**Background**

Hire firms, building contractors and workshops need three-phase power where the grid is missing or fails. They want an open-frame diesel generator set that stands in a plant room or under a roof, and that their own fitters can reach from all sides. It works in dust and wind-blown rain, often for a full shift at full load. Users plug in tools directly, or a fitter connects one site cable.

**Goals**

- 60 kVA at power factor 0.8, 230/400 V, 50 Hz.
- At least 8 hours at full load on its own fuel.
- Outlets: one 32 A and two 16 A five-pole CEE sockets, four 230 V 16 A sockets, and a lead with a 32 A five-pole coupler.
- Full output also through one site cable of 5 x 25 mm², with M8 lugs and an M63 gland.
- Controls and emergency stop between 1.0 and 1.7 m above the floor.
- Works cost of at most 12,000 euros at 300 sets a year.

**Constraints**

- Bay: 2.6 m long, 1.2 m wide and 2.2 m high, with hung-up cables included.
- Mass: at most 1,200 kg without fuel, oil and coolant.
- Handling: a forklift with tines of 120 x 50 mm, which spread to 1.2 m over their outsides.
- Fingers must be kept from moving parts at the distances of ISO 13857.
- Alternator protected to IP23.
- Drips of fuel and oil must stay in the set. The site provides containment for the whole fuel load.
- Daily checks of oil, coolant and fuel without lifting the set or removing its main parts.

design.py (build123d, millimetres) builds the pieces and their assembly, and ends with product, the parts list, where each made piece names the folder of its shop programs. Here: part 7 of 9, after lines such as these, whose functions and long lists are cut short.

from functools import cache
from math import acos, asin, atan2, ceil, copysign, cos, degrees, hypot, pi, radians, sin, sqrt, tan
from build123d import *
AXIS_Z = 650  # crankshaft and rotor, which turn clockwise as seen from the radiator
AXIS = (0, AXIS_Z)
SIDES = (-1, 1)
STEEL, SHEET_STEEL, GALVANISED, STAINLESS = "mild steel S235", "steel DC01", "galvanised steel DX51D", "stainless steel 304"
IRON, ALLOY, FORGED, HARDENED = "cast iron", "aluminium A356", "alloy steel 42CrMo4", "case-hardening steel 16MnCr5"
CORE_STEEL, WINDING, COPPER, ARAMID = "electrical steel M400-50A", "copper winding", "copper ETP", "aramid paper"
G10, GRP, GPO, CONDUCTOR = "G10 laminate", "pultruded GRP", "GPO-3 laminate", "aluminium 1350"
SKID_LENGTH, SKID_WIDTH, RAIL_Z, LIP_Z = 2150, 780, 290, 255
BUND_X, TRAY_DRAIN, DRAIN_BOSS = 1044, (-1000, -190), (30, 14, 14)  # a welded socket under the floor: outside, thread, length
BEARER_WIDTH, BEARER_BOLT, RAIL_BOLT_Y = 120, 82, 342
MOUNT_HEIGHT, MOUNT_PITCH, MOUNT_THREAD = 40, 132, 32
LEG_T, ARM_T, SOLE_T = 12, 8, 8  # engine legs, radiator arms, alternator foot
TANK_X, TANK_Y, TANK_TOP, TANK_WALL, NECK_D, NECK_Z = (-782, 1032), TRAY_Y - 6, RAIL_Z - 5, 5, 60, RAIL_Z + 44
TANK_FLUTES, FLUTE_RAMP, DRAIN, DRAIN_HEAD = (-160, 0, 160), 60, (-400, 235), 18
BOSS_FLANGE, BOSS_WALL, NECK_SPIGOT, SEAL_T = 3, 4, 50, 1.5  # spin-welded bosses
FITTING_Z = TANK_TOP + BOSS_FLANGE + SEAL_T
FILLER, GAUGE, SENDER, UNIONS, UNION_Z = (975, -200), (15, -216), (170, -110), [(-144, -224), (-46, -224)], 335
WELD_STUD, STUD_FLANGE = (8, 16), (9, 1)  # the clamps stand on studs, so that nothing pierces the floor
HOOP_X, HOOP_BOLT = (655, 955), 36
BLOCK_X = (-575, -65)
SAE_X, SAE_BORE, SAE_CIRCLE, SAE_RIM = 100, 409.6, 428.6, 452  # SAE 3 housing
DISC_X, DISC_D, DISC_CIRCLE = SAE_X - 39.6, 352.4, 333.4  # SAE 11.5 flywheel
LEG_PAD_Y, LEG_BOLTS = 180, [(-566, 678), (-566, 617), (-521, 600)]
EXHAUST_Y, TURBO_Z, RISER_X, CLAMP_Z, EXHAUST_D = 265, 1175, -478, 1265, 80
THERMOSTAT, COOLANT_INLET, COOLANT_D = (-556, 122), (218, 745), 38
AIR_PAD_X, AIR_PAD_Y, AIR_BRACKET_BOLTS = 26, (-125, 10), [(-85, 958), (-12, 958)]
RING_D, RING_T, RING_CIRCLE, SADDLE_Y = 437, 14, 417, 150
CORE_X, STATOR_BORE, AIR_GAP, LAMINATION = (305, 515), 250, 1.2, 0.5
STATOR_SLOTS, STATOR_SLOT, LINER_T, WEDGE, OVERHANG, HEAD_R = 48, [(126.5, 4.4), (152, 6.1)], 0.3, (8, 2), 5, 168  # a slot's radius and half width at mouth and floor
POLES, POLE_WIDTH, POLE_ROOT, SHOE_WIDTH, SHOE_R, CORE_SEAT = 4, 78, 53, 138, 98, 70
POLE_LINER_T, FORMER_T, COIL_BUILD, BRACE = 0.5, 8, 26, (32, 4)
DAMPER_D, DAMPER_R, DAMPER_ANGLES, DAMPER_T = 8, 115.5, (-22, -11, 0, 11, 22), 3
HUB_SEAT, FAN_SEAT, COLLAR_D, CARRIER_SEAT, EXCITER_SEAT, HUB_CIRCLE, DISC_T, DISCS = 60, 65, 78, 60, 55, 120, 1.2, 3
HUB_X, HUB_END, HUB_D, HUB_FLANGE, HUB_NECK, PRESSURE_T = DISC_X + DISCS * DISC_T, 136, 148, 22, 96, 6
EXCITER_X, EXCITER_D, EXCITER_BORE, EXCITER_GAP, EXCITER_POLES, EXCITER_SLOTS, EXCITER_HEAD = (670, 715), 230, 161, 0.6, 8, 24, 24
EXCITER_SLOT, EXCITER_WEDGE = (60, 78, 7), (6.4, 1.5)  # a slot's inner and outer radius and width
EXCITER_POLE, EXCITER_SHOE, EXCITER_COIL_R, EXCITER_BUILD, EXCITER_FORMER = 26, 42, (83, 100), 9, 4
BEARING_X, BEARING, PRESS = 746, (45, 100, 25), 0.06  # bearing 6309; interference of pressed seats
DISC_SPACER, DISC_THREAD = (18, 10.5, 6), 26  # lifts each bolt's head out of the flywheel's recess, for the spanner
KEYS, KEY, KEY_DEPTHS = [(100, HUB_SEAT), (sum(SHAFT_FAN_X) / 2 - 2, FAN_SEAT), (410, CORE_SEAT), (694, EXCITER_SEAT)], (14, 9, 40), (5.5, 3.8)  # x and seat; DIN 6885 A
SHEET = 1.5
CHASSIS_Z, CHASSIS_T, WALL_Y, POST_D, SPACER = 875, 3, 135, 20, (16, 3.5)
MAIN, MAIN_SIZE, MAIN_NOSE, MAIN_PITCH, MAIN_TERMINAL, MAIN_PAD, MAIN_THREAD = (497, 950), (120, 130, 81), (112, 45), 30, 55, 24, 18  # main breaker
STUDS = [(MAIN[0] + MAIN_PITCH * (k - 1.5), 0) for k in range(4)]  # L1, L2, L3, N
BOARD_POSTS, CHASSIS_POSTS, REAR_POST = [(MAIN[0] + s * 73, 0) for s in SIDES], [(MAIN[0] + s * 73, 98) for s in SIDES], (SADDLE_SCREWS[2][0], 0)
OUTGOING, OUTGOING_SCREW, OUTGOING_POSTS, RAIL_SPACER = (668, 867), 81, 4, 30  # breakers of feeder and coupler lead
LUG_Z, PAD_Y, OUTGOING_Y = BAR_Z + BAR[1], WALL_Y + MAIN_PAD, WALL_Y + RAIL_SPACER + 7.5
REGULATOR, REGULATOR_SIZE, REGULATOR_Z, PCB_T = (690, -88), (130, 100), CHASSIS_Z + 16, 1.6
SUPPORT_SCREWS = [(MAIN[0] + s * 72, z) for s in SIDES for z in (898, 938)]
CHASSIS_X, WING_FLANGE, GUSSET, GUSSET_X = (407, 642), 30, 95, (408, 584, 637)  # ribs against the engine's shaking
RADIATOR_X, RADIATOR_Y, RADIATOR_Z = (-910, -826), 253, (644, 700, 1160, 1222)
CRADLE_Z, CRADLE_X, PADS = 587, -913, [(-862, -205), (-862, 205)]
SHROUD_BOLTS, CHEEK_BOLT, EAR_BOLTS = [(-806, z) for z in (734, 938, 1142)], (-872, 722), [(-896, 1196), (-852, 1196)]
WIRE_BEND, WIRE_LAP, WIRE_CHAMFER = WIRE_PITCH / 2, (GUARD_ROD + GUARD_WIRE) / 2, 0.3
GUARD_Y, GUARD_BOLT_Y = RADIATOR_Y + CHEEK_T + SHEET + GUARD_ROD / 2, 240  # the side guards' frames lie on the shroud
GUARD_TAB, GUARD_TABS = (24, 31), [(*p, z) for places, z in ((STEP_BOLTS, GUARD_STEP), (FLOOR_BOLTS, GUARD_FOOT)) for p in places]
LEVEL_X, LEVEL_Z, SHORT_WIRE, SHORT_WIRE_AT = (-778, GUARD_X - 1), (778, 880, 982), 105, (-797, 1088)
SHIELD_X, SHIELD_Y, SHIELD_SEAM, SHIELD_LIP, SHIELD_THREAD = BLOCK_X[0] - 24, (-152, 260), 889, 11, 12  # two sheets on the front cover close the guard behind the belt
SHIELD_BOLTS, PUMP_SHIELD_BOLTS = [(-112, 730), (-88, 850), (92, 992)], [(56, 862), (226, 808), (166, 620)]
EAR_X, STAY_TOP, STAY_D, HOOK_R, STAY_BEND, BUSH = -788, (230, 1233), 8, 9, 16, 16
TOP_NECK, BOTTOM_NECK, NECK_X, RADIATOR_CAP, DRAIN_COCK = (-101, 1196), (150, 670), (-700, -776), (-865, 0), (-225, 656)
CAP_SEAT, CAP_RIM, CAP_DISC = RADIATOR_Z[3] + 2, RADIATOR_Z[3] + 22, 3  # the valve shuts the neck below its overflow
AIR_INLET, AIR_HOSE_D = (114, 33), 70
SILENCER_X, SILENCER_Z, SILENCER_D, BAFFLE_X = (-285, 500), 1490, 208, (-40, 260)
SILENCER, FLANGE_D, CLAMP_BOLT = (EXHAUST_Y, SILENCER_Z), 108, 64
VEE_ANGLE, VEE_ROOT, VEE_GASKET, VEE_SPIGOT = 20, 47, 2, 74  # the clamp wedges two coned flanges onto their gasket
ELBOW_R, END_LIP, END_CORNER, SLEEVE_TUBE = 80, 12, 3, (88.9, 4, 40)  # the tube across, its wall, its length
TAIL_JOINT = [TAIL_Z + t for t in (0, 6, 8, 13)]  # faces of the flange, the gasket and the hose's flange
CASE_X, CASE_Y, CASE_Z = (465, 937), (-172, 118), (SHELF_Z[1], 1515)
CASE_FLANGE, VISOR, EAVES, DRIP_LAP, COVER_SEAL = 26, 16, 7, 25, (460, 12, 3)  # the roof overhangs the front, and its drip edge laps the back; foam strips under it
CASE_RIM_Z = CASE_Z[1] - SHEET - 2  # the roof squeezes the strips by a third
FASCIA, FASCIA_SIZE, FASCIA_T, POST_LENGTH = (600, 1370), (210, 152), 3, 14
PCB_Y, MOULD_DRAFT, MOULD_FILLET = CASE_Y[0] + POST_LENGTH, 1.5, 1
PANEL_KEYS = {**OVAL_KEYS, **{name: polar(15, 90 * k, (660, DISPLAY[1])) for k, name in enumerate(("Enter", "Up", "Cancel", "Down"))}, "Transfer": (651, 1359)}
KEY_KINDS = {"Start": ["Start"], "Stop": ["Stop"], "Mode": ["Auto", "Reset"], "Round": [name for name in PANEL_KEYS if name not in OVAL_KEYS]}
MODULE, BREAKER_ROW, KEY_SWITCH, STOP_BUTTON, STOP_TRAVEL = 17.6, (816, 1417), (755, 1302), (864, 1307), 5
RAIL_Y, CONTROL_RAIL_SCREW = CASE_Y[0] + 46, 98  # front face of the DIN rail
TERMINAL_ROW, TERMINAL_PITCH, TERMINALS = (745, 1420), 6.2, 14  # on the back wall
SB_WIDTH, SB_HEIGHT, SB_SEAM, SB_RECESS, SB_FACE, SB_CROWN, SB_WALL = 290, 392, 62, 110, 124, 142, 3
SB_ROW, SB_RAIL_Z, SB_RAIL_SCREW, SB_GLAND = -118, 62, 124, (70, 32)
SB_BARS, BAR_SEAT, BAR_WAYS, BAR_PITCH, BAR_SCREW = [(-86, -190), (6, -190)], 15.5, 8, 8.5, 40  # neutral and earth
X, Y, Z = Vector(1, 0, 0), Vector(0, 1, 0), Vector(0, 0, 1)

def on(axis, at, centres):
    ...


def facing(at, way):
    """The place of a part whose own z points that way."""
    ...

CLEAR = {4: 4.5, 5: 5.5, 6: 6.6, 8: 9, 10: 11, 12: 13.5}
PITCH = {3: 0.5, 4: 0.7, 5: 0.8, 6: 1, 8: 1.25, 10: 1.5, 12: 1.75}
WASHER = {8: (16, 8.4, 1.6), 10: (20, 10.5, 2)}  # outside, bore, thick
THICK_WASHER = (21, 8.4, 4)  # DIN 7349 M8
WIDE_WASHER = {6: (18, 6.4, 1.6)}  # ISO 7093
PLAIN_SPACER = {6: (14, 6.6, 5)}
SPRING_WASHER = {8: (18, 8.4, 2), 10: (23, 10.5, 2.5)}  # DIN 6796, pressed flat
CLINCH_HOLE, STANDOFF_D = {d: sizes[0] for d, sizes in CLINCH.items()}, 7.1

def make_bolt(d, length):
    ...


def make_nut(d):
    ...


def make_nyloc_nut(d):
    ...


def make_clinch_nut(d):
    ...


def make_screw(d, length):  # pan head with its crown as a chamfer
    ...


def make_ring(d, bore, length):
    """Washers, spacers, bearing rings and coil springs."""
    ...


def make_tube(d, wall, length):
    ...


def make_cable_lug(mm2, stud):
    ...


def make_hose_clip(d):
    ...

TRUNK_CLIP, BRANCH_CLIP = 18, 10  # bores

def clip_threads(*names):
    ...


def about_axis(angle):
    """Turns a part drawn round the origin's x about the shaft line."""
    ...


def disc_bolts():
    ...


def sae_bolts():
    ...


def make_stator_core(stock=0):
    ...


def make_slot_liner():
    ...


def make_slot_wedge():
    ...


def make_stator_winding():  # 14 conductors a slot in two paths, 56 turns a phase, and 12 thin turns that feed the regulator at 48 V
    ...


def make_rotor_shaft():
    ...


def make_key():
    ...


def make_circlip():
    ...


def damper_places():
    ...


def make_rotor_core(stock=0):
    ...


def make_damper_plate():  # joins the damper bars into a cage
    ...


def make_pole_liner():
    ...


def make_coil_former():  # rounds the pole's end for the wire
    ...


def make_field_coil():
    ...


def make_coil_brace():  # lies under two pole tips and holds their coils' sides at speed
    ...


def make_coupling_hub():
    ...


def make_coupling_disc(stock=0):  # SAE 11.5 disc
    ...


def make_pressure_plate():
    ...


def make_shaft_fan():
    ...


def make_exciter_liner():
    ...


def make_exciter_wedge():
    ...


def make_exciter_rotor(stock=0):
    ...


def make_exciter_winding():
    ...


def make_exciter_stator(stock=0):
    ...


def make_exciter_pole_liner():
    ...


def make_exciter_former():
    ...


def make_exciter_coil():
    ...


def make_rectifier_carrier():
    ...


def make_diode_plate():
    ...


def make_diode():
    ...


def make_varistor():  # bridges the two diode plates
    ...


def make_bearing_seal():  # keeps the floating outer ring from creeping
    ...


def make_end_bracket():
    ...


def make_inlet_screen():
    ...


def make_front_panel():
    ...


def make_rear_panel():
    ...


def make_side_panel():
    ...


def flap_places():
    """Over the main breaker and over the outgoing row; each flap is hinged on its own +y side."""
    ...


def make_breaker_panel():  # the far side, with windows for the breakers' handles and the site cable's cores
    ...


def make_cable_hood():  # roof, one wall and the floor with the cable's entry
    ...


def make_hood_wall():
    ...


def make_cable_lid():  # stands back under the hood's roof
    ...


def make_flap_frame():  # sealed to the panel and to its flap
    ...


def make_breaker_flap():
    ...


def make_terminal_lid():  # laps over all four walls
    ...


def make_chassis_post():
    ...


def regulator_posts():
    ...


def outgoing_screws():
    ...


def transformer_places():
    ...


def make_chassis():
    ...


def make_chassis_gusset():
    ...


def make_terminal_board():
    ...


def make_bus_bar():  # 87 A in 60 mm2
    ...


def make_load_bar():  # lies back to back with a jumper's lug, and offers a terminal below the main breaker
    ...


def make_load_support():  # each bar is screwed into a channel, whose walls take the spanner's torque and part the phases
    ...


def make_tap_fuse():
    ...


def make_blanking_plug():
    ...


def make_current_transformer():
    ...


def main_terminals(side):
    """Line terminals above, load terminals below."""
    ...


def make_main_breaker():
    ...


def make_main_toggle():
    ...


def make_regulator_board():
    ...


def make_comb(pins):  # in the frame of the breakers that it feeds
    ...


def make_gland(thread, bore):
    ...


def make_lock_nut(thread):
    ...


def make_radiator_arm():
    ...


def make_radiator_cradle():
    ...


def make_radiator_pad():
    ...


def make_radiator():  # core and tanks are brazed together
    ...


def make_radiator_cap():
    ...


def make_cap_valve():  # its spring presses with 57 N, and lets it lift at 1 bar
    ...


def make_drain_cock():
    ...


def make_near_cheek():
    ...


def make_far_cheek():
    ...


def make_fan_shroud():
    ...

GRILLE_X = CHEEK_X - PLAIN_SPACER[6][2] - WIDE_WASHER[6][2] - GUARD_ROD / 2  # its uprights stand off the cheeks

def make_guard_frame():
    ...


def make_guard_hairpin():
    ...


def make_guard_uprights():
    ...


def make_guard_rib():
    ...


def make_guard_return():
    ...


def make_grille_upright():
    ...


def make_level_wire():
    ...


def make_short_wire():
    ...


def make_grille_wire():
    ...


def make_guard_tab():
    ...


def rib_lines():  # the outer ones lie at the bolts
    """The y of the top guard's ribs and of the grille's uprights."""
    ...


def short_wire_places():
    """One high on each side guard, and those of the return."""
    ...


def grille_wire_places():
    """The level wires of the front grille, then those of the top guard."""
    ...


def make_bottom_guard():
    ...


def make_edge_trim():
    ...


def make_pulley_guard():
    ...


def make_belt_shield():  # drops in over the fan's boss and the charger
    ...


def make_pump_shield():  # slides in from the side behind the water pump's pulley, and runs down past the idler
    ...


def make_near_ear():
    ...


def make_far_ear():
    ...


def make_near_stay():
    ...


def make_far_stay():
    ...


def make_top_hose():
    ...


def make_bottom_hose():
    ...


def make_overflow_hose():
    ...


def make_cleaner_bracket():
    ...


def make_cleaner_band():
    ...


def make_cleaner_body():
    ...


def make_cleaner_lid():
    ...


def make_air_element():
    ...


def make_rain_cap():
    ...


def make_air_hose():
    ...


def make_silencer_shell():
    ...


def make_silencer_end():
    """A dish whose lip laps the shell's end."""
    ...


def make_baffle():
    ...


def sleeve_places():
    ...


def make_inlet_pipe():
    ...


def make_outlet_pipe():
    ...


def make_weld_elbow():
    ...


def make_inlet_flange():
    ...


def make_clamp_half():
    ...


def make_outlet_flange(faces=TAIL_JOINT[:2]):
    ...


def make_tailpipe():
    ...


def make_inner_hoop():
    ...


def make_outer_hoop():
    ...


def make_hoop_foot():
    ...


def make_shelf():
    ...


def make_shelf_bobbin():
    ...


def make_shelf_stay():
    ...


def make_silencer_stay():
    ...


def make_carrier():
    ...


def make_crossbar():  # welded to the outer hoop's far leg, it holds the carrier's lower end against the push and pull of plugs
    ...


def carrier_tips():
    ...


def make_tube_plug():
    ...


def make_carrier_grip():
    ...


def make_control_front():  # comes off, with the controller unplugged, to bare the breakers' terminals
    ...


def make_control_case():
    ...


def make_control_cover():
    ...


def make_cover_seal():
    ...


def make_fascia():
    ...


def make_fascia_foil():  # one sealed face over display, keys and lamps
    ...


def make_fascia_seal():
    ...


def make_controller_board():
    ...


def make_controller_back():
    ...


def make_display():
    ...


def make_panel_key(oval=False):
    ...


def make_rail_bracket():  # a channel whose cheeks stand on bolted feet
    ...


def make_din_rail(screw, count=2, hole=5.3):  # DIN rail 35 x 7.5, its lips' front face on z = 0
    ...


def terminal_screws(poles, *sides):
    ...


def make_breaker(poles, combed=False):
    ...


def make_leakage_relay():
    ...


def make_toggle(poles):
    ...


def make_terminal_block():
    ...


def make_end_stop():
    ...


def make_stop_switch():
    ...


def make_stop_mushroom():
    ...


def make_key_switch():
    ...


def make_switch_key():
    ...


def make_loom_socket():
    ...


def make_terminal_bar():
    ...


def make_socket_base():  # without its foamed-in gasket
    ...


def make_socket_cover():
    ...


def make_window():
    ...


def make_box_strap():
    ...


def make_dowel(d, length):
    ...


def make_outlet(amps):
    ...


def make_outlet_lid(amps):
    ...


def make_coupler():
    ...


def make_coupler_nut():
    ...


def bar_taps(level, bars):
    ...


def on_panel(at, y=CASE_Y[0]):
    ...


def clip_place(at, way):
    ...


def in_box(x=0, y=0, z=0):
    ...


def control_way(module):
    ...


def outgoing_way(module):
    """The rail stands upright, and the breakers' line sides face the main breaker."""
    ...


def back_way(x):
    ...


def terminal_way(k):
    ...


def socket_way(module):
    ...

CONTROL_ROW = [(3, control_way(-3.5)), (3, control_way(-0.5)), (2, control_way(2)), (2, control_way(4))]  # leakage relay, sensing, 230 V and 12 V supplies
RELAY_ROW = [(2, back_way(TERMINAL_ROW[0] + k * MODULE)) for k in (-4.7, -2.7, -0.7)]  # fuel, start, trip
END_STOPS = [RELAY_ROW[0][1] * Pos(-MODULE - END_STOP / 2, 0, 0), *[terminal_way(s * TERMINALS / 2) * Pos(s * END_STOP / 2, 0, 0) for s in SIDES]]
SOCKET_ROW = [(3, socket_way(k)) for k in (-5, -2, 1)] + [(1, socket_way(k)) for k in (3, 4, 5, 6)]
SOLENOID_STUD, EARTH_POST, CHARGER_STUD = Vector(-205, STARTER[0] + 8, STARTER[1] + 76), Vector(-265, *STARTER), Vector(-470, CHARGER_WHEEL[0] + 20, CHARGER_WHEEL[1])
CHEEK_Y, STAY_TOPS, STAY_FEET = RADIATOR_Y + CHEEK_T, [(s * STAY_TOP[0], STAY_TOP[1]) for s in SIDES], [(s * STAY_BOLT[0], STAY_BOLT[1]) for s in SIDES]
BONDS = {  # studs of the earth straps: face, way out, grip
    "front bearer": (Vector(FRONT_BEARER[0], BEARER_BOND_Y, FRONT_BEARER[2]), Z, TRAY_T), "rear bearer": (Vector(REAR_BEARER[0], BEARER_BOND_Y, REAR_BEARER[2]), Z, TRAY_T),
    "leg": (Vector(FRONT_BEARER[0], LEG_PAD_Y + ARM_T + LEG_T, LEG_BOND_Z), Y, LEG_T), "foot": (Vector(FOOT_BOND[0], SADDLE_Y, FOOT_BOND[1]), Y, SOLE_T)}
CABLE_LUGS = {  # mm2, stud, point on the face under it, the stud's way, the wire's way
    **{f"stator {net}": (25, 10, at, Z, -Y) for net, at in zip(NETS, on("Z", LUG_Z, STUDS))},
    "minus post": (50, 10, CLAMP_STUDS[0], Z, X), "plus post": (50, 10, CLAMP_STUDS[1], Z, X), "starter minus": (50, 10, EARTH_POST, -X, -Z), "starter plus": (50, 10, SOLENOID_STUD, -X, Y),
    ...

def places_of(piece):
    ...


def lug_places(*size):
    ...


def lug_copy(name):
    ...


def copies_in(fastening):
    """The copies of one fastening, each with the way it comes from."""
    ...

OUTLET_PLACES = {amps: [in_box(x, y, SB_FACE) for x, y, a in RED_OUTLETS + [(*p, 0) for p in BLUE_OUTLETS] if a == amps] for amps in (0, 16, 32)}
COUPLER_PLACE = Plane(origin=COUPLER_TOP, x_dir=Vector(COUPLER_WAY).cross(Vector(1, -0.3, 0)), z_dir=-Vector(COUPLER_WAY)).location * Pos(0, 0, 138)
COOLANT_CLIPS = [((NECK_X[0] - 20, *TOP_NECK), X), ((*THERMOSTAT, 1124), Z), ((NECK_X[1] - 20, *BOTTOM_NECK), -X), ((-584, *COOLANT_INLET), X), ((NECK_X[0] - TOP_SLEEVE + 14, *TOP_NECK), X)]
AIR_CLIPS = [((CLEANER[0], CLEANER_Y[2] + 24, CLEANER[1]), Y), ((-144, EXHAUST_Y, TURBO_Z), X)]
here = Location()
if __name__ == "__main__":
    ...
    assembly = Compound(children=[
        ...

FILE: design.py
        *[Pos(*p, CHASSIS_Z) * make_chassis_post() for p in CHASSIS_POSTS],  # Chassis post
        here * make_stator_core(),  # Stator core-1
        *[about_axis(360 * k / STATOR_SLOTS) * make_slot_liner() for k in range(STATOR_SLOTS)],  # Slot liner
        *[about_axis(360 * k / STATOR_SLOTS) * Pos(0, 0, STATOR_SLOT[0][0] + WEDGE[1] / 2) * make_slot_wedge() for k in range(STATOR_SLOTS)],  # Slot wedge
        here * make_stator_winding(),  # Stator winding-1
        here * make_rotor_shaft(),  # Rotor shaft-1
        *[Pos(x, 0, AXIS_Z + seat / 2) * make_key() for x, seat in KEYS],  # Shaft key
        here * make_rotor_core(),  # Rotor core-1
        *[Pos(x, 0, 0) * make_damper_plate() for x in (CORE_X[0] - DAMPER_T, CORE_X[1])],  # Damper plate
        *[facing((CORE_X[0] - DAMPER_T, *p), X) * make_dowel(DAMPER_D, CORE_X[1] - CORE_X[0] + 2 * DAMPER_T) for p in damper_places()],  # Damper bar
        *[about_axis(90 * k) * Pos(sum(CORE_X) / 2, 0, 0) * Rot(0, 0, a) * Pos(0, POLE_WIDTH / 2, 0) * make_pole_liner() for k in range(POLES) for a in (0, 180)],  # Pole liner
        *[about_axis(90 * k) * Pos(x + s * (DAMPER_T + FORMER_T / 2), 0, 0) * make_coil_former() for k in range(POLES) for x, s in zip(CORE_X, SIDES)],  # Coil former
        *[about_axis(90 * k) * Pos(0, *[POLE_WIDTH / 2 + POLE_LINER_T + COIL_BUILD] * 2) * make_coil_brace() for k in range(POLES)],  # Coil brace
        *[about_axis(90 * k) * make_field_coil() for k in range(4)],  # Field coil
        here * make_coupling_hub(),  # Coupling hub-1
        *[Pos(HUB_X - DISC_T * (k + 1), 0, 0) * make_coupling_disc() for k in range(DISCS)],  # Coupling disc
        here * make_pressure_plate(),  # Pressure plate-1
        here * make_shaft_fan(),  # Shaft fan-1
        here * make_exciter_rotor(),  # Exciter rotor-1
        *[about_axis(360 * k / EXCITER_SLOTS) * make_exciter_liner() for k in range(EXCITER_SLOTS)],  # Exciter liner
        *[about_axis(360 * k / EXCITER_SLOTS) * Pos(0, 0, EXCITER_SLOT[1] - EXCITER_WEDGE[1] / 2) * make_exciter_wedge() for k in range(EXCITER_SLOTS)],  # Exciter wedge
        here * make_exciter_winding(),  # Exciter winding-1
        here * make_exciter_stator(),  # Exciter stator-1
        *[about_axis(360 * k / EXCITER_POLES) * Pos(sum(EXCITER_X) / 2, 0, 0) * Rot(0, 0, a) * Pos(0, EXCITER_POLE / 2, 0) * make_exciter_pole_liner() for k in range(EXCITER_POLES) for a in (0, 180)],  # Exciter pole liner
        *[about_axis(360 * k / EXCITER_POLES) * Pos(x + s * EXCITER_FORMER / 2, 0, 0) * make_exciter_former() for k in range(EXCITER_POLES) for x, s in zip(EXCITER_X, SIDES)],  # Exciter former
        *[about_axis(360 * k / EXCITER_POLES) * make_exciter_coil() for k in range(EXCITER_POLES)],  # Exciter coil
        here * make_rectifier_carrier(),  # Rectifier carrier-1
        *[about_axis(a) * make_diode_plate() for a in (0, 180)],  # Diode plate
        here * make_varistor(),  # Varistor-1
        facing((BEARING_X + BEARING[2], *AXIS), X) * make_circlip(),  # Circlip-1
        here * make_end_bracket(),  # End bracket-1
        facing((BEARING_X + 12.5, *AXIS), X) * make_bearing_seal(),  # Bearing seal-1
        here * make_inlet_screen(),  # Inlet screen-1
        here * make_front_panel(),  # Front panel-1
        here * make_rear_panel(),  # Rear panel-1
        here * make_side_panel(),  # Side panel-1
        here * make_breaker_panel(),  # Breaker panel-1
        here * make_cable_hood(),  # Cable hood-1
        here * make_hood_wall(),  # Hood wall-1
        here * make_cable_lid(),  # Cable lid-1
        *[place * make_flap_frame() for place in flap_places()],  # Flap frame
        *[place * make_breaker_flap() for place in flap_places()],  # Breaker flap
        here * make_terminal_lid(),  # Terminal lid-1
        here * make_terminal_board(),  # Terminal board-1
        here * make_chassis(),  # Chassis-1
        *[Pos(x, 0, 0) * make_chassis_gusset() for x in GUSSET_X],  # Chassis gusset
        Pos(*REAR_POST, AXIS_Z + RING_D / 2) * make_tube(*SPACER, CHASSIS_Z - AXIS_Z - RING_D / 2),  # Chassis spacer-1
        *[Pos(x, 0, 0) * make_bus_bar() for x, _ in STUDS],  # Bus bar
        *[Pos(x, 0, 0) * make_load_bar() for x, _ in STUDS],  # Load bar
        here * make_load_support(),  # Load support-1
        *[Pos(at) * make_tap_fuse() for at in bar_taps(1, range(3))],  # Tap fuse
        *[place * make_current_transformer() for place in transformer_places()[:3]],  # Current transformer
        transformer_places()[3] * make_current_transformer(),  # Leakage transformer-1
        here * make_main_breaker(),  # Main breaker-1
        here * make_main_toggle(),  # Main toggle-1
        *[facing(p, Y) * make_ring(POST_D, CLEAR[5], RAIL_SPACER) for p in on("Y", WALL_Y, outgoing_screws() + SUPPORT_SCREWS)],  # Rail spacer
        outgoing_way(0) * make_din_rail(OUTGOING_SCREW, OUTGOING_POSTS),  # Outgoing rail-1
        outgoing_way(-2) * make_breaker(4, combed=True),  # Feeder breaker-1
        outgoing_way(-2) * make_toggle(4),  # Feeder toggle-1
        outgoing_way(2) * make_breaker(4, combed=True),  # Lead breaker-1
        outgoing_way(2) * make_toggle(4),  # Lead toggle-1
        outgoing_way(0) * make_comb(8),  # Comb-1
        *[Pos(*p, CHASSIS_Z) * make_ring(STANDOFF_D, 4, REGULATOR_Z - CHASSIS_Z) for p in regulator_posts()],  # Clinch standoff
        Pos(*REGULATOR, REGULATOR_Z) * make_regulator_board(),  # Regulator board-1
        *[Pos(0, s * (LEG_PAD_Y + ARM_T / 2), 0) * make_radiator_arm() for s in SIDES],  # Radiator arm
        here * make_radiator_cradle(),  # Radiator cradle-1
        *[Pos(*p, CRADLE_Z) * make_radiator_pad() for p in PADS],  # Radiator pad
        here * make_radiator(),  # Radiator-1
        here * make_radiator_cap(),  # Radiator cap-1
        here * make_cap_valve(),  # Cap valve-1
        Pos(*RADIATOR_CAP, CAP_SEAT + CAP_DISC) * make_ring(24, 20, CAP_RIM - CAP_SEAT - CAP_DISC),  # Cap spring-1
        facing((RADIATOR_X[0], *DRAIN_COCK), -X) * make_drain_cock(),  # Drain cock-1
        here * make_near_cheek(),  # Near cheek-1
        here * make_far_cheek(),  # Far cheek-1
        here * make_fan_shroud(),  # Fan shroud-1
        *[Pos(0, s * GUARD_Y, 0) * make_guard_frame() for s in SIDES],  # Guard frame
        *[Pos(0, s * (GUARD_Y + WIRE_LAP), 0) * make_guard_uprights() for s in SIDES],  # Guard uprights
        *[Pos(x, s * GUARD_Y, z) * make_guard_hairpin() for s in SIDES for x, z in SHROUD_BOLTS[:2]],  # Guard hairpin
        *[facing((LEVEL_X[0], s * GUARD_Y, z), X) * make_level_wire() for s in SIDES for z in LEVEL_Z],  # Level wire
        *[place * make_short_wire() for place in short_wire_places()],  # Short wire
        here * make_guard_return(),  # Guard return-1
        *[Pos(p) * Rot(0, 0, 180 * (p[1] < 0)) * make_guard_tab() for p in GUARD_TABS],  # Guard tab
        *[Pos(0, y, 0) * make_guard_rib() for y in rib_lines()],  # Guard rib
        *[place * make_grille_wire() for place in grille_wire_places()],  # Grille wire
        *[Pos(GRILLE_X, y, 0) * make_grille_upright() for y in rib_lines()],  # Grille upright
        here * make_bottom_guard(),  # Bottom guard-1
        here * make_pulley_guard(),  # Pulley guard-1
        here * make_edge_trim(),  # Edge trim-1
        here * make_belt_shield(),  # Belt shield-1
        here * make_pump_shield(),  # Pump shield-1
        here * make_near_ear(),  # Near ear-1
        here * make_far_ear(),  # Far ear-1
        here * make_near_stay(),  # Near stay-1
        here * make_far_stay(),  # Far stay-1
        here * make_top_hose(),  # Top hose-1
        here * make_bottom_hose(),  # Bottom hose-1
        *[clip_place(*p) * make_hose_clip(COOLANT_D + 9) for p in COOLANT_CLIPS],  # Coolant hose clip
        here * make_overflow_hose(),  # Overflow hose-1
        here * make_cleaner_bracket(),  # Cleaner bracket-1
        here * make_cleaner_band(),  # Cleaner band-1
        here * make_cleaner_body(),  # Cleaner body-1
        here * make_cleaner_lid(),  # Cleaner lid-1
        here * make_air_element(),  # Air element-1
        here * make_rain_cap(),  # Rain cap-1
        here * make_air_hose(),  # Air hose-1
        *[clip_place(*p) * make_hose_clip(AIR_HOSE_D + 12) for p in AIR_CLIPS],  # Air hose clip
        here * make_silencer_shell(),  # Silencer shell-1
        *[facing((x + s * END_CORNER, *SILENCER), X * -s) * make_silencer_end() for x, s in zip(SILENCER_X, SIDES)],  # Silencer end
        *[place * make_tube(*SLEEVE_TUBE) for place in sleeve_places()],  # Pipe sleeve
        *[Pos(x, *SILENCER) * make_baffle() for x in BAFFLE_X],  # Baffle
        here * make_inlet_pipe(),  # Inlet pipe-1
        here * make_outlet_pipe(),  # Outlet pipe-1
        here * make_weld_elbow(),  # Weld elbow-1
        Pos(RISER_X, EXHAUST_Y, CLAMP_Z) * Rot(0, -90, 0) * make_inlet_flange(),  # Inlet flange-1
        Pos(RISER_X, EXHAUST_Y, CLAMP_Z - VEE_GASKET / 2) * make_ring(2 * VEE_ROOT, VEE_SPIGOT, VEE_GASKET),  # Inlet gasket-1
        here * make_outlet_flange(),  # Outlet flange-1
        here * make_outlet_flange(TAIL_JOINT[1:3]),  # Exhaust gasket-1
        *[Pos(RISER_X, EXHAUST_Y, CLAMP_Z) * Rot(0, 0, a) * make_clamp_half() for a in (0, 180)],  # Clamp half
        here * make_tailpipe(),  # Tailpipe-1
        here * make_inner_hoop(),  # Inner hoop-1
        here * make_outer_hoop(),  # Outer hoop-1
        *[Pos(x, s * RAIL_BOLT_Y, RAIL_Z) * make_hoop_foot() for x in HOOP_X for s in SIDES],  # Hoop foot
        here * make_shelf(),  # Shelf-1
        here * make_shelf_stay(),  # Shelf stay-1
        here * make_shelf_bobbin(),  # Shelf bobbin-1
        here * make_silencer_stay(),  # Silencer stay-1
        here * make_carrier(),  # Carrier-1
        here * make_carrier_grip(),  # Carrier grip-1
        here * make_crossbar(),  # Crossbar-1
        *[facing(tip, way) * make_tube_plug() for tip, way in carrier_tips()],  # Tube plug
        here * make_control_case(),  # Control case-1
        here * make_control_front(),  # Control front-1
        *[Pos(sum(CASE_X) / 2, y - s * (COVER_SEAL[1] / 2 + 3.5), CASE_RIM_Z) * make_cover_seal() for y, s in zip(CASE_Y, SIDES)],  # Cover seal
        here * make_control_cover(),  # Control cover-1
        here * make_fascia(),  # Fascia-1
        here * make_fascia_foil(),  # Fascia foil-1
        here * make_fascia_seal(),  # Fascia seal-1
        on_panel(FASCIA, PCB_Y) * Rot(0, 180, 0) * make_controller_board(),  # Controller board-1
        here * make_controller_back(),  # Controller back-1
        here * make_display(),  # Display-1
        on_panel(PANEL_KEYS["Start"], PCB_Y) * make_panel_key(oval=True),  # Start key-1
        on_panel(PANEL_KEYS["Stop"], PCB_Y) * make_panel_key(oval=True),  # Stop key-1
        *[on_panel(PANEL_KEYS[name], PCB_Y) * make_panel_key(oval=True) for name in KEY_KINDS["Mode"]],  # Mode key
        *[on_panel(PANEL_KEYS[name], PCB_Y) * make_panel_key() for name in KEY_KINDS["Round"]],  # Round key
        here * make_rail_bracket(),  # Rail bracket-1
        *[place * make_din_rail(CONTROL_RAIL_SCREW, hole=CLEAR[6]) for place in (control_way(0), back_way(TERMINAL_ROW[0]))],  # Control rail
        socket_way(0) * make_din_rail(SB_RAIL_SCREW),  # Socket rail-1
        *[place * make_breaker(poles) for poles, place in RELAY_ROW],  # Relay
        *[terminal_way(k - (TERMINALS - 1) / 2) * make_terminal_block() for k in range(TERMINALS - 1)],  # Terminal block
        terminal_way((TERMINALS - 1) / 2) * make_terminal_block(),  # Earth terminal-1
        *[place * make_end_stop() for place in END_STOPS],  # End stop
        CONTROL_ROW[0][1] * make_leakage_relay(),  # Leakage relay-1
        CONTROL_ROW[1][1] * make_breaker(3),  # Sensing breaker-1
        CONTROL_ROW[1][1] * make_toggle(3),  # Sensing toggle-1
        *[place * make_breaker(poles) for poles, place in CONTROL_ROW[2:]],  # Double breaker
        *[place * make_toggle(poles) for poles, place in CONTROL_ROW[2:]],  # Double toggle
        *[place * make_breaker(poles, combed=True) for poles, place in SOCKET_ROW[:3:2]],  # Triple breaker
        *[place * make_toggle(poles) for poles, place in SOCKET_ROW[:3:2]],  # Triple toggle
        SOCKET_ROW[1][1] * make_breaker(3, combed=True),  # Large breaker-1
        SOCKET_ROW[1][1] * make_toggle(3),  # Large toggle-1
        *[place * make_breaker(poles, combed=True) for poles, place in SOCKET_ROW[3:]],  # Single breaker
        *[place * make_toggle(poles) for poles, place in SOCKET_ROW[3:]],  # Single toggle
        on_panel(STOP_BUTTON) * make_stop_switch(),  # Stop switch-1
        on_panel(STOP_BUTTON) * make_stop_mushroom(),  # Stop mushroom-1
        on_panel(KEY_SWITCH) * make_key_switch(),  # Key switch-1
        on_panel(KEY_SWITCH) * make_switch_key(),  # Switch key-1
        here * make_loom_socket(),  # Loom socket-1
        in_box() * make_socket_base(),  # Socket base-1
        in_box(*SB_BARS[0], BAR_SEAT) * make_terminal_bar(),  # Neutral bar-1
        in_box(*SB_BARS[1], BAR_SEAT) * make_terminal_bar(),  # Earth bar-1
        socket_way(0) * make_comb(13),  # Socket comb-1
        in_box() * make_socket_cover(),  # Socket cover-1
        in_box() * make_window(),  # Window-1
        in_box() * make_box_strap(),  # Box strap-1
        *[place * make_outlet(0) for place in OUTLET_PLACES[0]],  # Blue outlet
        *[place * make_outlet_lid(0) for place in OUTLET_PLACES[0]],  # Blue lid
        *[place * make_outlet(16) for place in OUTLET_PLACES[16]],  # Small outlet
        *[place * make_outlet_lid(16) for place in OUTLET_PLACES[16]],  # Small lid
        *[place * make_outlet(32) for place in OUTLET_PLACES[32]],  # Large outlet
        *[place * make_outlet_lid(32) for place in OUTLET_PLACES[32]],  # Large lid
        COUPLER_PLACE * make_coupler(),  # Coupler-1
        COUPLER_PLACE * make_coupler_nut(),  # Coupler nut-1
        COUPLER_PLACE * make_outlet_lid(32),  # Coupler lid-1
        *[place * make_diode() for place in places_of("Diode")],  # Diode
        *[place * make_diode() for place in places_of("Reverse diode")],  # Reverse diode
        *[place * make_ring(*WASHER[10]) for place in places_of("Washer M10")],  # Washer M10
        *[place * make_ring(*SPRING_WASHER[8]) for place in places_of("Spring washer M8")],  # Spring washer M8
        *[place * make_ring(*SPRING_WASHER[10]) for place in places_of("Spring washer M10")],  # Spring washer M10
        *[place * make_ring(34, STAY_D, BUSH) for place in places_of("Stay bush")],  # Stay bush
        *[place * make_gland(32, 23) for place in places_of("Gland M32")],  # Gland M32
        *[place * make_gland(32, 18) for place in places_of("Reducing gland")],  # Reducing gland
        *[place * make_lock_nut(32) for place in places_of("Lock nut M32")],  # Lock nut M32
        *[place * make_blanking_plug() for place in places_of("Blanking plug")],  # Blanking plug
        *[place * make_ring(*THICK_WASHER) for place in places_of("Washer M8")],  # Washer M8
        *[place * make_clinch_nut(6) for place in places_of("Clinch nut")],  # Clinch nut
        *[place * make_clinch_nut(8) for place in places_of("Clinch nut M8")],  # Clinch nut M8
        *[place * make_clinch_nut(10) for place in places_of("Clinch nut M10")],  # Clinch nut M10
        *[place * make_ring(*DISC_SPACER) for place in places_of("Disc spacer")],  # Disc spacer
        *[place * make_ring(24, 13, 2.5) for place in places_of("Washer M12")],  # Washer M12
        *[place * make_bolt(10, 50) for place in places_of("Brass bolt M10x50")],  # Brass bolt M10x50
        *[facing((x, CASE_Y[0] + SHEET, z), Y) * make_lock_nut(22) for x, z in (STOP_BUTTON, KEY_SWITCH)],  # Lock nut M22
        facing((BEARING_X, *AXIS), X) * make_ring(62.6, 45, 25),  # Bearing inner ring-1
        facing((BEARING_X, *AXIS), X) * make_ring(100, 63.2, 25),  # Bearing outer ring-1
        *[place * make_cable_lug(50, 10) for place in lug_places(50, 10).values()],  # Lug 50 M10
        *[place * make_cable_lug(16, 10) for place in lug_places(16, 10).values()],  # Lug 16 M10
        *[place * make_cable_lug(25, 10) for place in lug_places(25, 10).values()],  # Lug 25 M10
        *[place * make_cable_lug(25, 8) for place in lug_places(25, 8).values()],  # Lug 25 M8
        *[place * make_cable_lug(16, 8) for place in lug_places(16, 8).values()],  # Lug 16 M8
        *[place * make_cable_lug(6, 8) for place in lug_places(6, 8).values()],  # Lug 6 M8
        *[place * make_screw(4, 8) for place in places_of("Terminal screw")],  # Terminal screw
        *[place * make_nut(6) for place in places_of("Nut M6")],  # Nut M6
        *[place * make_nut(8) for place in places_of("Nut M8")],  # Nut M8
        *[place * make_nut(10) for place in places_of("Nut M10")],  # Nut M10
        *[place * make_nyloc_nut(6) for place in places_of("Nyloc nut M6")],  # Nyloc nut M6
        *[place * make_nyloc_nut(8) for place in places_of("Nyloc nut M8")],  # Nyloc nut M8
        *[place * make_ring(*WIDE_WASHER[6]) for place in places_of("Wide washer M6")],  # Wide washer M6
        *[place * make_ring(*PLAIN_SPACER[6]) for place in places_of("Spacer M6")],  # Spacer M6
        *[place * make_bolt(6, 12) for place in places_of("Bolt M6x12")],  # Bolt M6x12
        *[place * make_bolt(6, 20) for place in places_of("Bolt M6x20")],  # Bolt M6x20
        *[place * make_bolt(6, 35) for place in places_of("Bolt M6x35")],  # Bolt M6x35
        *[place * make_bolt(6, 65) for place in places_of("Bolt M6x65")],  # Bolt M6x65
        *[place * make_bolt(6, 90) for place in places_of("Bolt M6x90")],  # Bolt M6x90
        *[place * make_bolt(8, 20) for place in places_of("Bolt M8x20")],  # Bolt M8x20
        *[place * make_bolt(8, 30) for place in places_of("Bolt M8x30")],  # Bolt M8x30
        *[place * make_bolt(8, 35) for place in places_of("Bolt M8x35")],  # Bolt M8x35
        *[place * make_bolt(8, 55) for place in places_of("Bolt M8x55")],  # Bolt M8x55
        *[place * make_bolt(10, 30) for place in places_of("Bolt M10x30")],  # Bolt M10x30
        *[place * make_bolt(12, 40) for place in places_of("Bolt M12x40")],  # Bolt M12x40
        *[place * make_screw(4, 8) for place in places_of("Screw M4x8")],  # Screw M4x8
        *[place * make_screw(4, 30) for place in places_of("Screw M4x30")],  # Screw M4x30
        *[place * make_screw(5, 10) for place in places_of("Screw M5x10")],  # Screw M5x10
        *[place * make_screw(5, 20) for place in places_of("Screw M5x20")],  # Screw M5x20
        *[place * make_screw(5, 40) for place in places_of("Screw M5x40")],  # Screw M5x40
        *[place * make_screw(2.9, 13) for place in places_of("Tapping screw 2.9x13")],  # Tapping screw 2.9x13
        *[place * make_screw(4.2, 13) for place in places_of("Tapping screw 4.2x13")],  # Tapping screw 4.2x13
        *[place * make_screw(4.8, 13) for place in places_of("Tapping screw 4.8x13")],  # Tapping screw 4.8x13
    ])

    BLACK, GREY, BLUE_GREY, BURNT, WHITE = "#18191b paint", "#34383b paint", "#232c35 paint", "#7d7068 paint", "#e6e8ea paint"
    PLASTIC, RUBBER, PALE, RED, BLUE, YELLOW = "#222326 plastic", "black rubber", "#d9dacd plastic", "#d2333a plastic", "#2a74b0 plastic", "#e6c629 plastic"
    PAPER, LAMINATE = "#e8dcb8 plastic", "#8a7a3c plastic"
    CAP_COLOURS = {"green": "#58b457 plastic", "red": RED, "orange": "#e0822e plastic", "white": PALE}
    ENGINE = "diesel engine 4.5 L, four cylinders, turbocharged, 59 kW at 1500 rpm, with 12 V 3 kW starter motor and 14 V 90 A charger"
    RADIATOR, AIR_CLEANER = "radiator 506 x 460, 35 kW, with 1 bar cap", "dry air cleaner 210 with band and rain cap"
    BREAKER = "miniature circuit breaker, {} pole, C{} 6 kA"
    BREAKERS = {"Feeder": (4, 63), "Lead": (4, 32), "Sensing": (3, 2), "Double": (2, 10), "Triple": (3, 16), "Large": (3, 32), "Single": (1, 16)}
    MAIN_BREAKER = "moulded-case circuit breaker, 4 pole, 100 A 25 kA, with 12 V shunt trip"
    EMERGENCY_STOP, KEY_SELECTOR = "latching emergency stop switch 22 mm, 2 NC 10 A", "key switch 22 mm with detent, 10 A"
    OUTLETS = {0: "panel socket 230 V 16 A with sprung lid", 16: "CEE panel socket 400 V 16 A, five poles, with sprung lid", 32: "CEE panel socket 400 V 32 A, five poles, with sprung lid"}
    ENCLOSURE = f"socket combination enclosure {SB_WIDTH} x {SB_HEIGHT}, IP44"
    ENCLOSURE_COVER = f"cover of {ENCLOSURE}, for seven panel sockets, with hinged window for 13 modules"

    CEE_COUPLER, RAIN_FLAP = "CEE coupler 400 V 32 A, five poles", "breaker window IP65, 8 modules, with sprung flap"

    def made(material, finish=BLACK, **more):
        return {"material": material, "finish": finish, **more}

    def bought(name, finish, grams=0, **more):
        return {"bought": name, "finish": finish, **({"grams": grams} if grams else {}), **more}

    def engine(material, finish=BLUE_GREY, **more):
        return bought(ENGINE, finish, material=material, **more)

    def tapped(d, axis, start, end, centres, pitch=0, male=False):
        return [{"male": male, "d": d, "pitch": pitch or PITCH[d], "from": a, "to": b} for a, b in zip(on(axis, start, centres), on(axis, end, centres))]

    def clip_taps(*names):
        return [{"male": False, "d": 6, "pitch": PITCH[6], "from": at, "to": at + way * 11} for at, way in clip_threads(*names)]

    def breaker(poles, amps, combed):
        return bought(BREAKER.format(poles, amps), PALE, 115 * poles, **({"threads": tapped(4, "Z", 35, 30, terminal_screws(poles, 1))} if combed else {}))

    def each(piece, count):
        return [f"{piece}-{k + 1}" for k in range(count)]

    def of_set(n, sets, *names):
        """The engine's copies that belong to one of several like cylinders, valves or plungers."""
        return [copy for name in names for k, copy in enumerate(each(name, ENGINE_COUNTS[name])) if k * sets // ENGINE_COUNTS[name] == n - 1]

    def put(copies, way=None, travel=0, **more):
        return {"put": [copies] if isinstance(copies, str) else copies, **({"from": way, "travel": travel} if travel else {}), **more}

    def group(name, *parts):
        return {"group": name, "steps": list(parts)}

    def fasten(*fastenings):
        """One step for each fastener; a screw comes from its own length away."""
        reach = {"earth studs": 31, "studs": 60, "stud nuts": 30, "stay stops": 69, "ears": 32, "lug nut": 33, "rear panel": 30, "front panel": 30, "controller": 40, "chassis studs": 31, "bottom guard": 30,
                 **{f"{name} stud": 36 for name in BONDS}}
        return [put(copy, way, reach.get(fastening) or (float(copy.split("x")[-1].split("-")[0]) + 1 if "x" in copy else 22)) for fastening in fastenings for copy, way in copies_in(fastening)]

    def lugs_on(*names):
        return [put(lug_copy(name), CABLE_LUGS[name][3], 30) for name in names]

    def joint(name, kind, at, axis, on="frame", **more):
        return {"name": name, "type": kind, "on": on, "moves": name, "at": at, "axis": axis, **more}

    pieces = {
        "Tray": made(STEEL),
        "Fork foot": made(STEEL),
        "Bund plate": made(STEEL),
        "Front bearer": made(STEEL),
        "Rear bearer": made(STEEL),
        "Mount": bought("bell anti-vibration mount 104 x 40, M12, 300 kg", "zinc steel", 750, threads=tapped(12, "Z", MOUNT_HEIGHT, MOUNT_HEIGHT - MOUNT_THREAD, [(0, 0)])),
        "Near leg": made(STEEL, GREY),
        "Far leg": made(STEEL, GREY),
        "Fuel tank": made("HDPE", "#3a3a3c plastic"),
        "Tank stop": made(STEEL),
        "Tank pad": bought("self-adhesive NBR sponge strip 30 x 7 x 500", RUBBER, material="foam"),
        "Filler neck": bought("spin-weld filler neck 60", "#3a3a3c plastic", material="HDPE", threads=tapped(NECK_D, "Z", NECK_Z, NECK_Z - 22, [FILLER], 4, True)),
        **{f"{size} boss": bought(f"spin-weld tank fitting M{d} x 1.5", "#3a3a3c plastic", material="HDPE", threads=tapped(d, "Z", BOSS_FLANGE, -10, [(0, 0)], 1.5)) for size, d in (("Large", 42), ("Small", 14))},
        "Large sealing ring": bought("sealing ring DIN 7603 A 42 x 49", "#8a3b2a plastic", material="vulcanised fibre"),
        "Small sealing ring": bought("sealing ring DIN 7603 A 14 x 20", "#8a3b2a plastic", material="vulcanised fibre"),
        "Drain plug": bought("screw plug DIN 910 M14 x 1.5", "zinc steel", material=STEEL, threads=tapped(14, "Z", 0, -12, [(0, 0)], 1.5, True)),
        "Drain boss": bought("weld-on socket M14 x 1.5, 30 x 14", BLACK, material=STEEL, threads=tapped(DRAIN_BOSS[1], "Z", DRAIN_BOSS[2], 0, [(0, 0)], 1.5)),
        "Weld stud": bought("weld stud ISO 13918 M8 x 16", "steel", material=STEEL, threads=tapped(WELD_STUD[0], "Z", WELD_STUD[1], 0, [(0, 0)], male=True)),
        "Drain tube": bought("suction standpipe 10, M14, with M14 port", "zinc steel", 90,
                             threads=tapped(14, "Z", FITTING_Z, FITTING_Z - 12, [DRAIN], 1.5, True) + tapped(14, "Z", FITTING_Z + DRAIN_HEAD, FITTING_Z + DRAIN_HEAD - 14, [DRAIN], 1.5)),
        "Filler cap": bought("vented fuel cap 60", "#a8532a plastic", 70, threads=tapped(NECK_D, "Z", RAIL_Z + 24, NECK_Z, [FILLER], 4)),
        "Fuel gauge": bought("float fuel gauge M42", "zinc steel", 150, threads=tapped(42, "Z", FITTING_Z, FITTING_Z - 12, [GAUGE], 1.5, True)),
        "Level sender": bought("fuel level sender 12 V, M42", PLASTIC, 180, threads=tapped(42, "Z", FITTING_Z, FITTING_Z - 12, [SENDER], 1.5, True)),
        "Tank union": bought("fuel standpipe 8, M14", "zinc steel", 80, threads=tapped(14, "Z", FITTING_Z, FITTING_Z - 12, [(0, 0)], 1.5, True)),
        "Feed hose": bought("braided fuel feed hose 7.5 x 15", "#8d9190 plastic", material="rubber NBR"),
        "Return hose": bought("braided fuel return hose 7.5 x 15", "#8d9190 plastic", material="rubber NBR"),
        "Fuel hose clip": bought("worm-drive hose clip 10-16", "zinc steel", 5, flexible=True),
        "Hose tie": bought("cable tie 3.6 x 140", PLASTIC, material="PA6", flexible=True),
        "Battery": bought("lead-acid starter battery 12 V 74 Ah", PLASTIC, 17500),
        "Battery clamp": made(STEEL),
        "Minus clamp": bought("battery post clamp, minus, M10 stud", "zinc steel", 80, threads=tapped(10, "Z", 28, 14, [(28, 0)], male=True)),
        "Plus clamp": bought("battery post clamp, plus, M10 stud", RED, 80, threads=tapped(10, "Z", 28, 14, [(28, 0)], male=True)),
        "Engine block": engine(IRON, threads=[t for s in SIDES for t in tapped(12, "Y", s * LEG_PAD_Y, s * (LEG_PAD_Y - 26), LEG_BOLTS)]),
        "Cylinder head": engine(IRON, threads=tapped(8, "X", BLOCK_X[0], BLOCK_X[0] + 22, STAY_FEET)),
        "Crankshaft": engine(FORGED, "steel"),
        "Connecting rod": engine(FORGED, "steel"),
        "Piston": engine(ALLOY, "aluminium"),
        "Wrist pin": engine(HARDENED, "steel"),
        "Camshaft": engine(HARDENED, "steel"),
        "Crank gear": engine(HARDENED, "steel"),
        "Cam gear": engine(HARDENED, "steel"),
        "Pump gear": engine(HARDENED, "steel"),
        "Tappet": engine(HARDENED, "steel"),
        "Rocker": engine(HARDENED, "steel"),
        "Rocker pedestal": engine(IRON, "steel"),
        "Valve": engine(FORGED, "steel"),
        "Valve spring": engine("spring steel", "steel"),
        "Pressed valve spring": engine("spring steel", "steel"),
        "Rocker cover": engine(ALLOY),
        "Oil cap": engine("PA6", PLASTIC),
        "Breather pipe": engine(STEEL),
        "Sump": engine(SHEET_STEEL),
        "Gear case": engine(IRON, threads=clip_taps("Starter", "Pump")),
        "Flywheel housing": engine(IRON, threads=tapped(10, "X", SAE_X, SAE_X - 22, sae_bolts()) + tapped(8, "X", AIR_PAD_X, AIR_PAD_X - 22, AIR_BRACKET_BOLTS) + clip_taps("Trunk")),
        "Flywheel": engine(IRON, "steel", threads=tapped(10, "X", DISC_X, DISC_X - DISC_THREAD, disc_bolts())),
        "Starter": engine(STEEL, grams=7500, threads=[t for p in (SOLENOID_STUD, EARTH_POST) for t in tapped(10, "X", p.X - 20, p.X, [(p.Y, p.Z)], male=True)]),
        "Loom fuse": bought("stud-mounted holder with blade fuse 15 A", PLASTIC, 25),
        **{f"{name} clip": bought(f"rubber-lined clip DIN 3016 {d} x 15", "zinc steel", 12) for name, d in (("Trunk", TRUNK_CLIP), ("Branch", BRANCH_CLIP))},
        "Coolant switch": engine("brass C360", "brass"),
        "Front cover": engine(ALLOY, threads=tapped(6, "X", SHIELD_X, SHIELD_X + SHIELD_THREAD, SHIELD_BOLTS + PUMP_SHIELD_BOLTS)),
        "Crank pulley": engine(IRON),
        "Water pump pulley": engine(IRON),
        "Charger pulley": engine(IRON),
        "Fan pulley": engine(IRON),
        "Idler pulley": engine(IRON),
        "Belt": engine("rubber EPDM", RUBBER),
        "Fan": engine("PA6-GF30", PLASTIC),
        "Charger": engine(ALLOY, "aluminium", grams=5600, threads=tapped(8, "X", CHARGER_STUD.X + 18, CHARGER_STUD.X, [(CHARGER_STUD.Y, CHARGER_STUD.Z)], male=True)),
        "Oil cooler": engine(ALLOY),
        "Oil filter": engine(SHEET_STEEL, WHITE, grams=650),
        "Fuel filter": engine(SHEET_STEEL, WHITE, grams=600),
        "Filter head": engine(ALLOY),
        "Lift pump": engine(ALLOY),
        "Injection pump": engine(ALLOY),
        "Pump rotor": engine(HARDENED, "steel"),
        "Injector": engine(HARDENED, "steel"),
        "Injection lines": engine(STEEL),
        "Lift pipe": engine(STEEL),
        "Supply pipe": engine(STEEL),
        "Dipstick": engine("PA6", YELLOW),
        "Intake heater": engine(ALLOY),
        "Crossover": engine(ALLOY),
        "Exhaust manifold": engine(IRON, BURNT),
        "Turbine housing": engine(IRON, BURNT),
        "Turbo bearing housing": engine(IRON),
        "Compressor housing": engine(ALLOY),
        "Turbine wheel": engine("nickel alloy 625", "steel"),
        "Exhaust elbow": engine(IRON, BURNT),
        "Thermostat housing": engine(ALLOY),
        "Front rocker cover": engine(ALLOY),
        "Tensioner": engine(ALLOY),
        "Main cap": engine("ductile iron", "steel"),
        "Sump gasket": engine("vulcanised fibre", PLASTIC),
        **{name: engine(ALLOY, "aluminium") for name in ("Compressor wheel", "Lift piston")},
        "Leak-off pipe": engine(STEEL),
        **{name: engine(STEEL, "steel") for name in ("Governor arm", "Solenoid plunger")},
        **{name: engine(STAINLESS, "stainless steel") for name in ("Head gasket", "Thermostat frame", "Lift valve")},
        **{name: engine(IRON, "steel") for name in ("Compression ring", "Scraper ring", "Impeller")},
        **{name: engine("brass CW617N", "brass") for name in ("Thermostat valve", "Drain pump")},
        **{name: engine("bronze CuSn12", "bronze") for name in ("Main shell", "Rod shell", "Thrust ring")},
        **{name: engine("rubber FKM", RUBBER) for name in ("Front crank seal", "Rear crank seal", "Water pump seal", "Stem seal")},
        **{name: engine(FORGED, "steel") for name in ("Head bolt", "Main bolt", "Rod bolt", "Flywheel bolt", "Rod cap", "Pushrod", "Valve retainer")},
        **{name: engine("spring steel", "steel") for name in ("Wrist clip", "Relief spring", "Lift spring", "Regulating spring", "Advance spring", "Governor spring", "Solenoid spring", "Nozzle spring", "Thermostat spring")},
        **{name: engine(HARDENED, "steel") for name in ("Inner oil rotor", "Outer oil rotor", "Relief plunger", "Pulley bearing", "Water pump bearing", "Lift rod", "Lift lever",
                                                        "Cam ring", "Pump plunger", "Roller shoe", "Cam roller", "Hydraulic head", "Metering valve", "Vane liner", "Vane", "Regulating piston", "Advance piston",
                                                        "Flyweight", "Governor sleeve", "Nozzle needle")},
        "Adaptor": made(IRON, BLUE_GREY),
        "Outlet screen": made(SHEET_STEEL),
        "Drip hood": made(SHEET_STEEL),
        "Barrel": made(STEEL, BLUE_GREY),
        "Air baffle": made(STEEL, BLUE_GREY),
        "Stator pin": {"bought": "ISO2338 12x16"},
        "Lead grommet": bought("rubber edge grommet strip for 6 mm plate", RUBBER, material="silicone"),
        "Front ring": made(STEEL, BLUE_GREY),
        "Rear ring": made(STEEL, BLUE_GREY),
        "Alternator foot": made(STEEL, BLUE_GREY),
        "Sole plate": made(STEEL),
        "Lifting lug": made(STEEL, BLUE_GREY),
        "Panel standoff": made(STEEL, BLUE_GREY),
        "Board standoff": made(STEEL, BLUE_GREY),
        "Chassis post": made(STEEL, BLUE_GREY),
        "Stator core": made(CORE_STEEL, "steel"),
        "Slot liner": made(ARAMID, PAPER),
        "Slot wedge": made(G10, LAMINATE),
        "Stator winding": made(WINDING, "copper"),
        "Rotor shaft": made("steel C45", "steel"),
        "Shaft key": bought("parallel key DIN 6885 A 14 x 9 x 40", "steel", material="steel C45"),
        "Rotor core": made(CORE_STEEL, "steel"),
        "Damper plate": made(CONDUCTOR, "aluminium"),
        "Damper bar": made(CONDUCTOR, "aluminium"),
        "Pole liner": made(ARAMID, PAPER),
        "Coil former": made(GRP, LAMINATE),
        "Coil brace": made(GRP, LAMINATE),
        "Field coil": made(WINDING, "copper"),
        "Coupling hub": made("ductile iron", "steel"),
        "Coupling disc": made("spring steel", "steel"),
        "Pressure plate": made(STEEL, "zinc steel"),
        "Shaft fan": made(ALLOY, "aluminium"),
        "Exciter rotor": made(CORE_STEEL, "steel"),
        "Exciter liner": made(ARAMID, PAPER),
        "Exciter wedge": made(G10, LAMINATE),
        "Exciter winding": made(WINDING, "copper"),
        "Exciter stator": made(CORE_STEEL, "steel"),
        "Exciter pole liner": made(ARAMID, PAPER),
        "Exciter former": made(GRP, LAMINATE),
        "Exciter coil": made(WINDING, "copper"),
        "Rectifier carrier": made(G10, LAMINATE),
        "Diode plate": made("aluminium 6061-T6", "aluminium"),
        "Varistor": bought("varistor 20 mm, 420 V, with tags", BLUE, 9),
        "Circlip": bought("circlip DIN 471 45 x 1.75", "blackened steel", material="spring steel", flexible=True),
        "End bracket": made(IRON, BLUE_GREY),
        "Bearing seal": {"bought": "ORING 98x3"},
        "Inlet screen": made(SHEET_STEEL),
        "Front panel": made(SHEET_STEEL),
        "Rear panel": made(SHEET_STEEL),
        "Side panel": made(SHEET_STEEL),
        "Breaker panel": made(SHEET_STEEL),
        "Cable hood": made(SHEET_STEEL),
        "Hood wall": made(SHEET_STEEL),
        "Cable lid": made(SHEET_STEEL),
        "Terminal lid": made(SHEET_STEEL),
        "Terminal board": made(GPO, "#7a2a20 plastic"),
        "Chassis": made(STEEL, "zinc steel"),
        "Chassis gusset": made(STEEL, "zinc steel"),
        "Chassis spacer": made(STEEL, "zinc steel"),
        "Bus bar": made(COPPER, "tin"),
        "Load bar": made(COPPER, "tin"),
        "Load support": made(GPO, "#7a2a20 plastic"),
        "Tap fuse": bought("bar-mounted holder with fuse 6.3 x 32, 6.3 A 500 V", PLASTIC, 12),
        "Flap frame": bought(RAIN_FLAP, PLASTIC, 45),
        "Breaker flap": bought(RAIN_FLAP, "clear", 45),
        "Blanking plug": bought("snap-in blanking plug for hole 63", PLASTIC, material="PA6"),
        "Current transformer": bought("current transformer 100/5 A, 2.5 VA, for bar 20 x 10", PLASTIC, 140),
        "Leakage transformer": bought("earth leakage current transformer 1000/1", PLASTIC, 120),
        "Main breaker": bought(MAIN_BREAKER, PALE, 1500, threads=tapped(8, "Y", PAD_Y, PAD_Y - MAIN_THREAD, main_terminals(1) + main_terminals(-1))),
        "Main toggle": bought(MAIN_BREAKER, PLASTIC, 10),
        "Rail spacer": made(STEEL, "zinc steel"),
        "Outgoing rail": bought("DIN rail 35 x 7.5 x 180", "zinc steel", material=GALVANISED),
        "Comb": bought("insulated comb busbar, 4 pole, 8 pins, 100 A", PALE, 90),
        "Clinch standoff": {"bought": "STANDOFF M4x16"},
        "Regulator board": made("FR4", "green plastic"),
        "Radiator arm": made(STEEL, GREY),
        "Radiator cradle": made(STEEL, GREY),
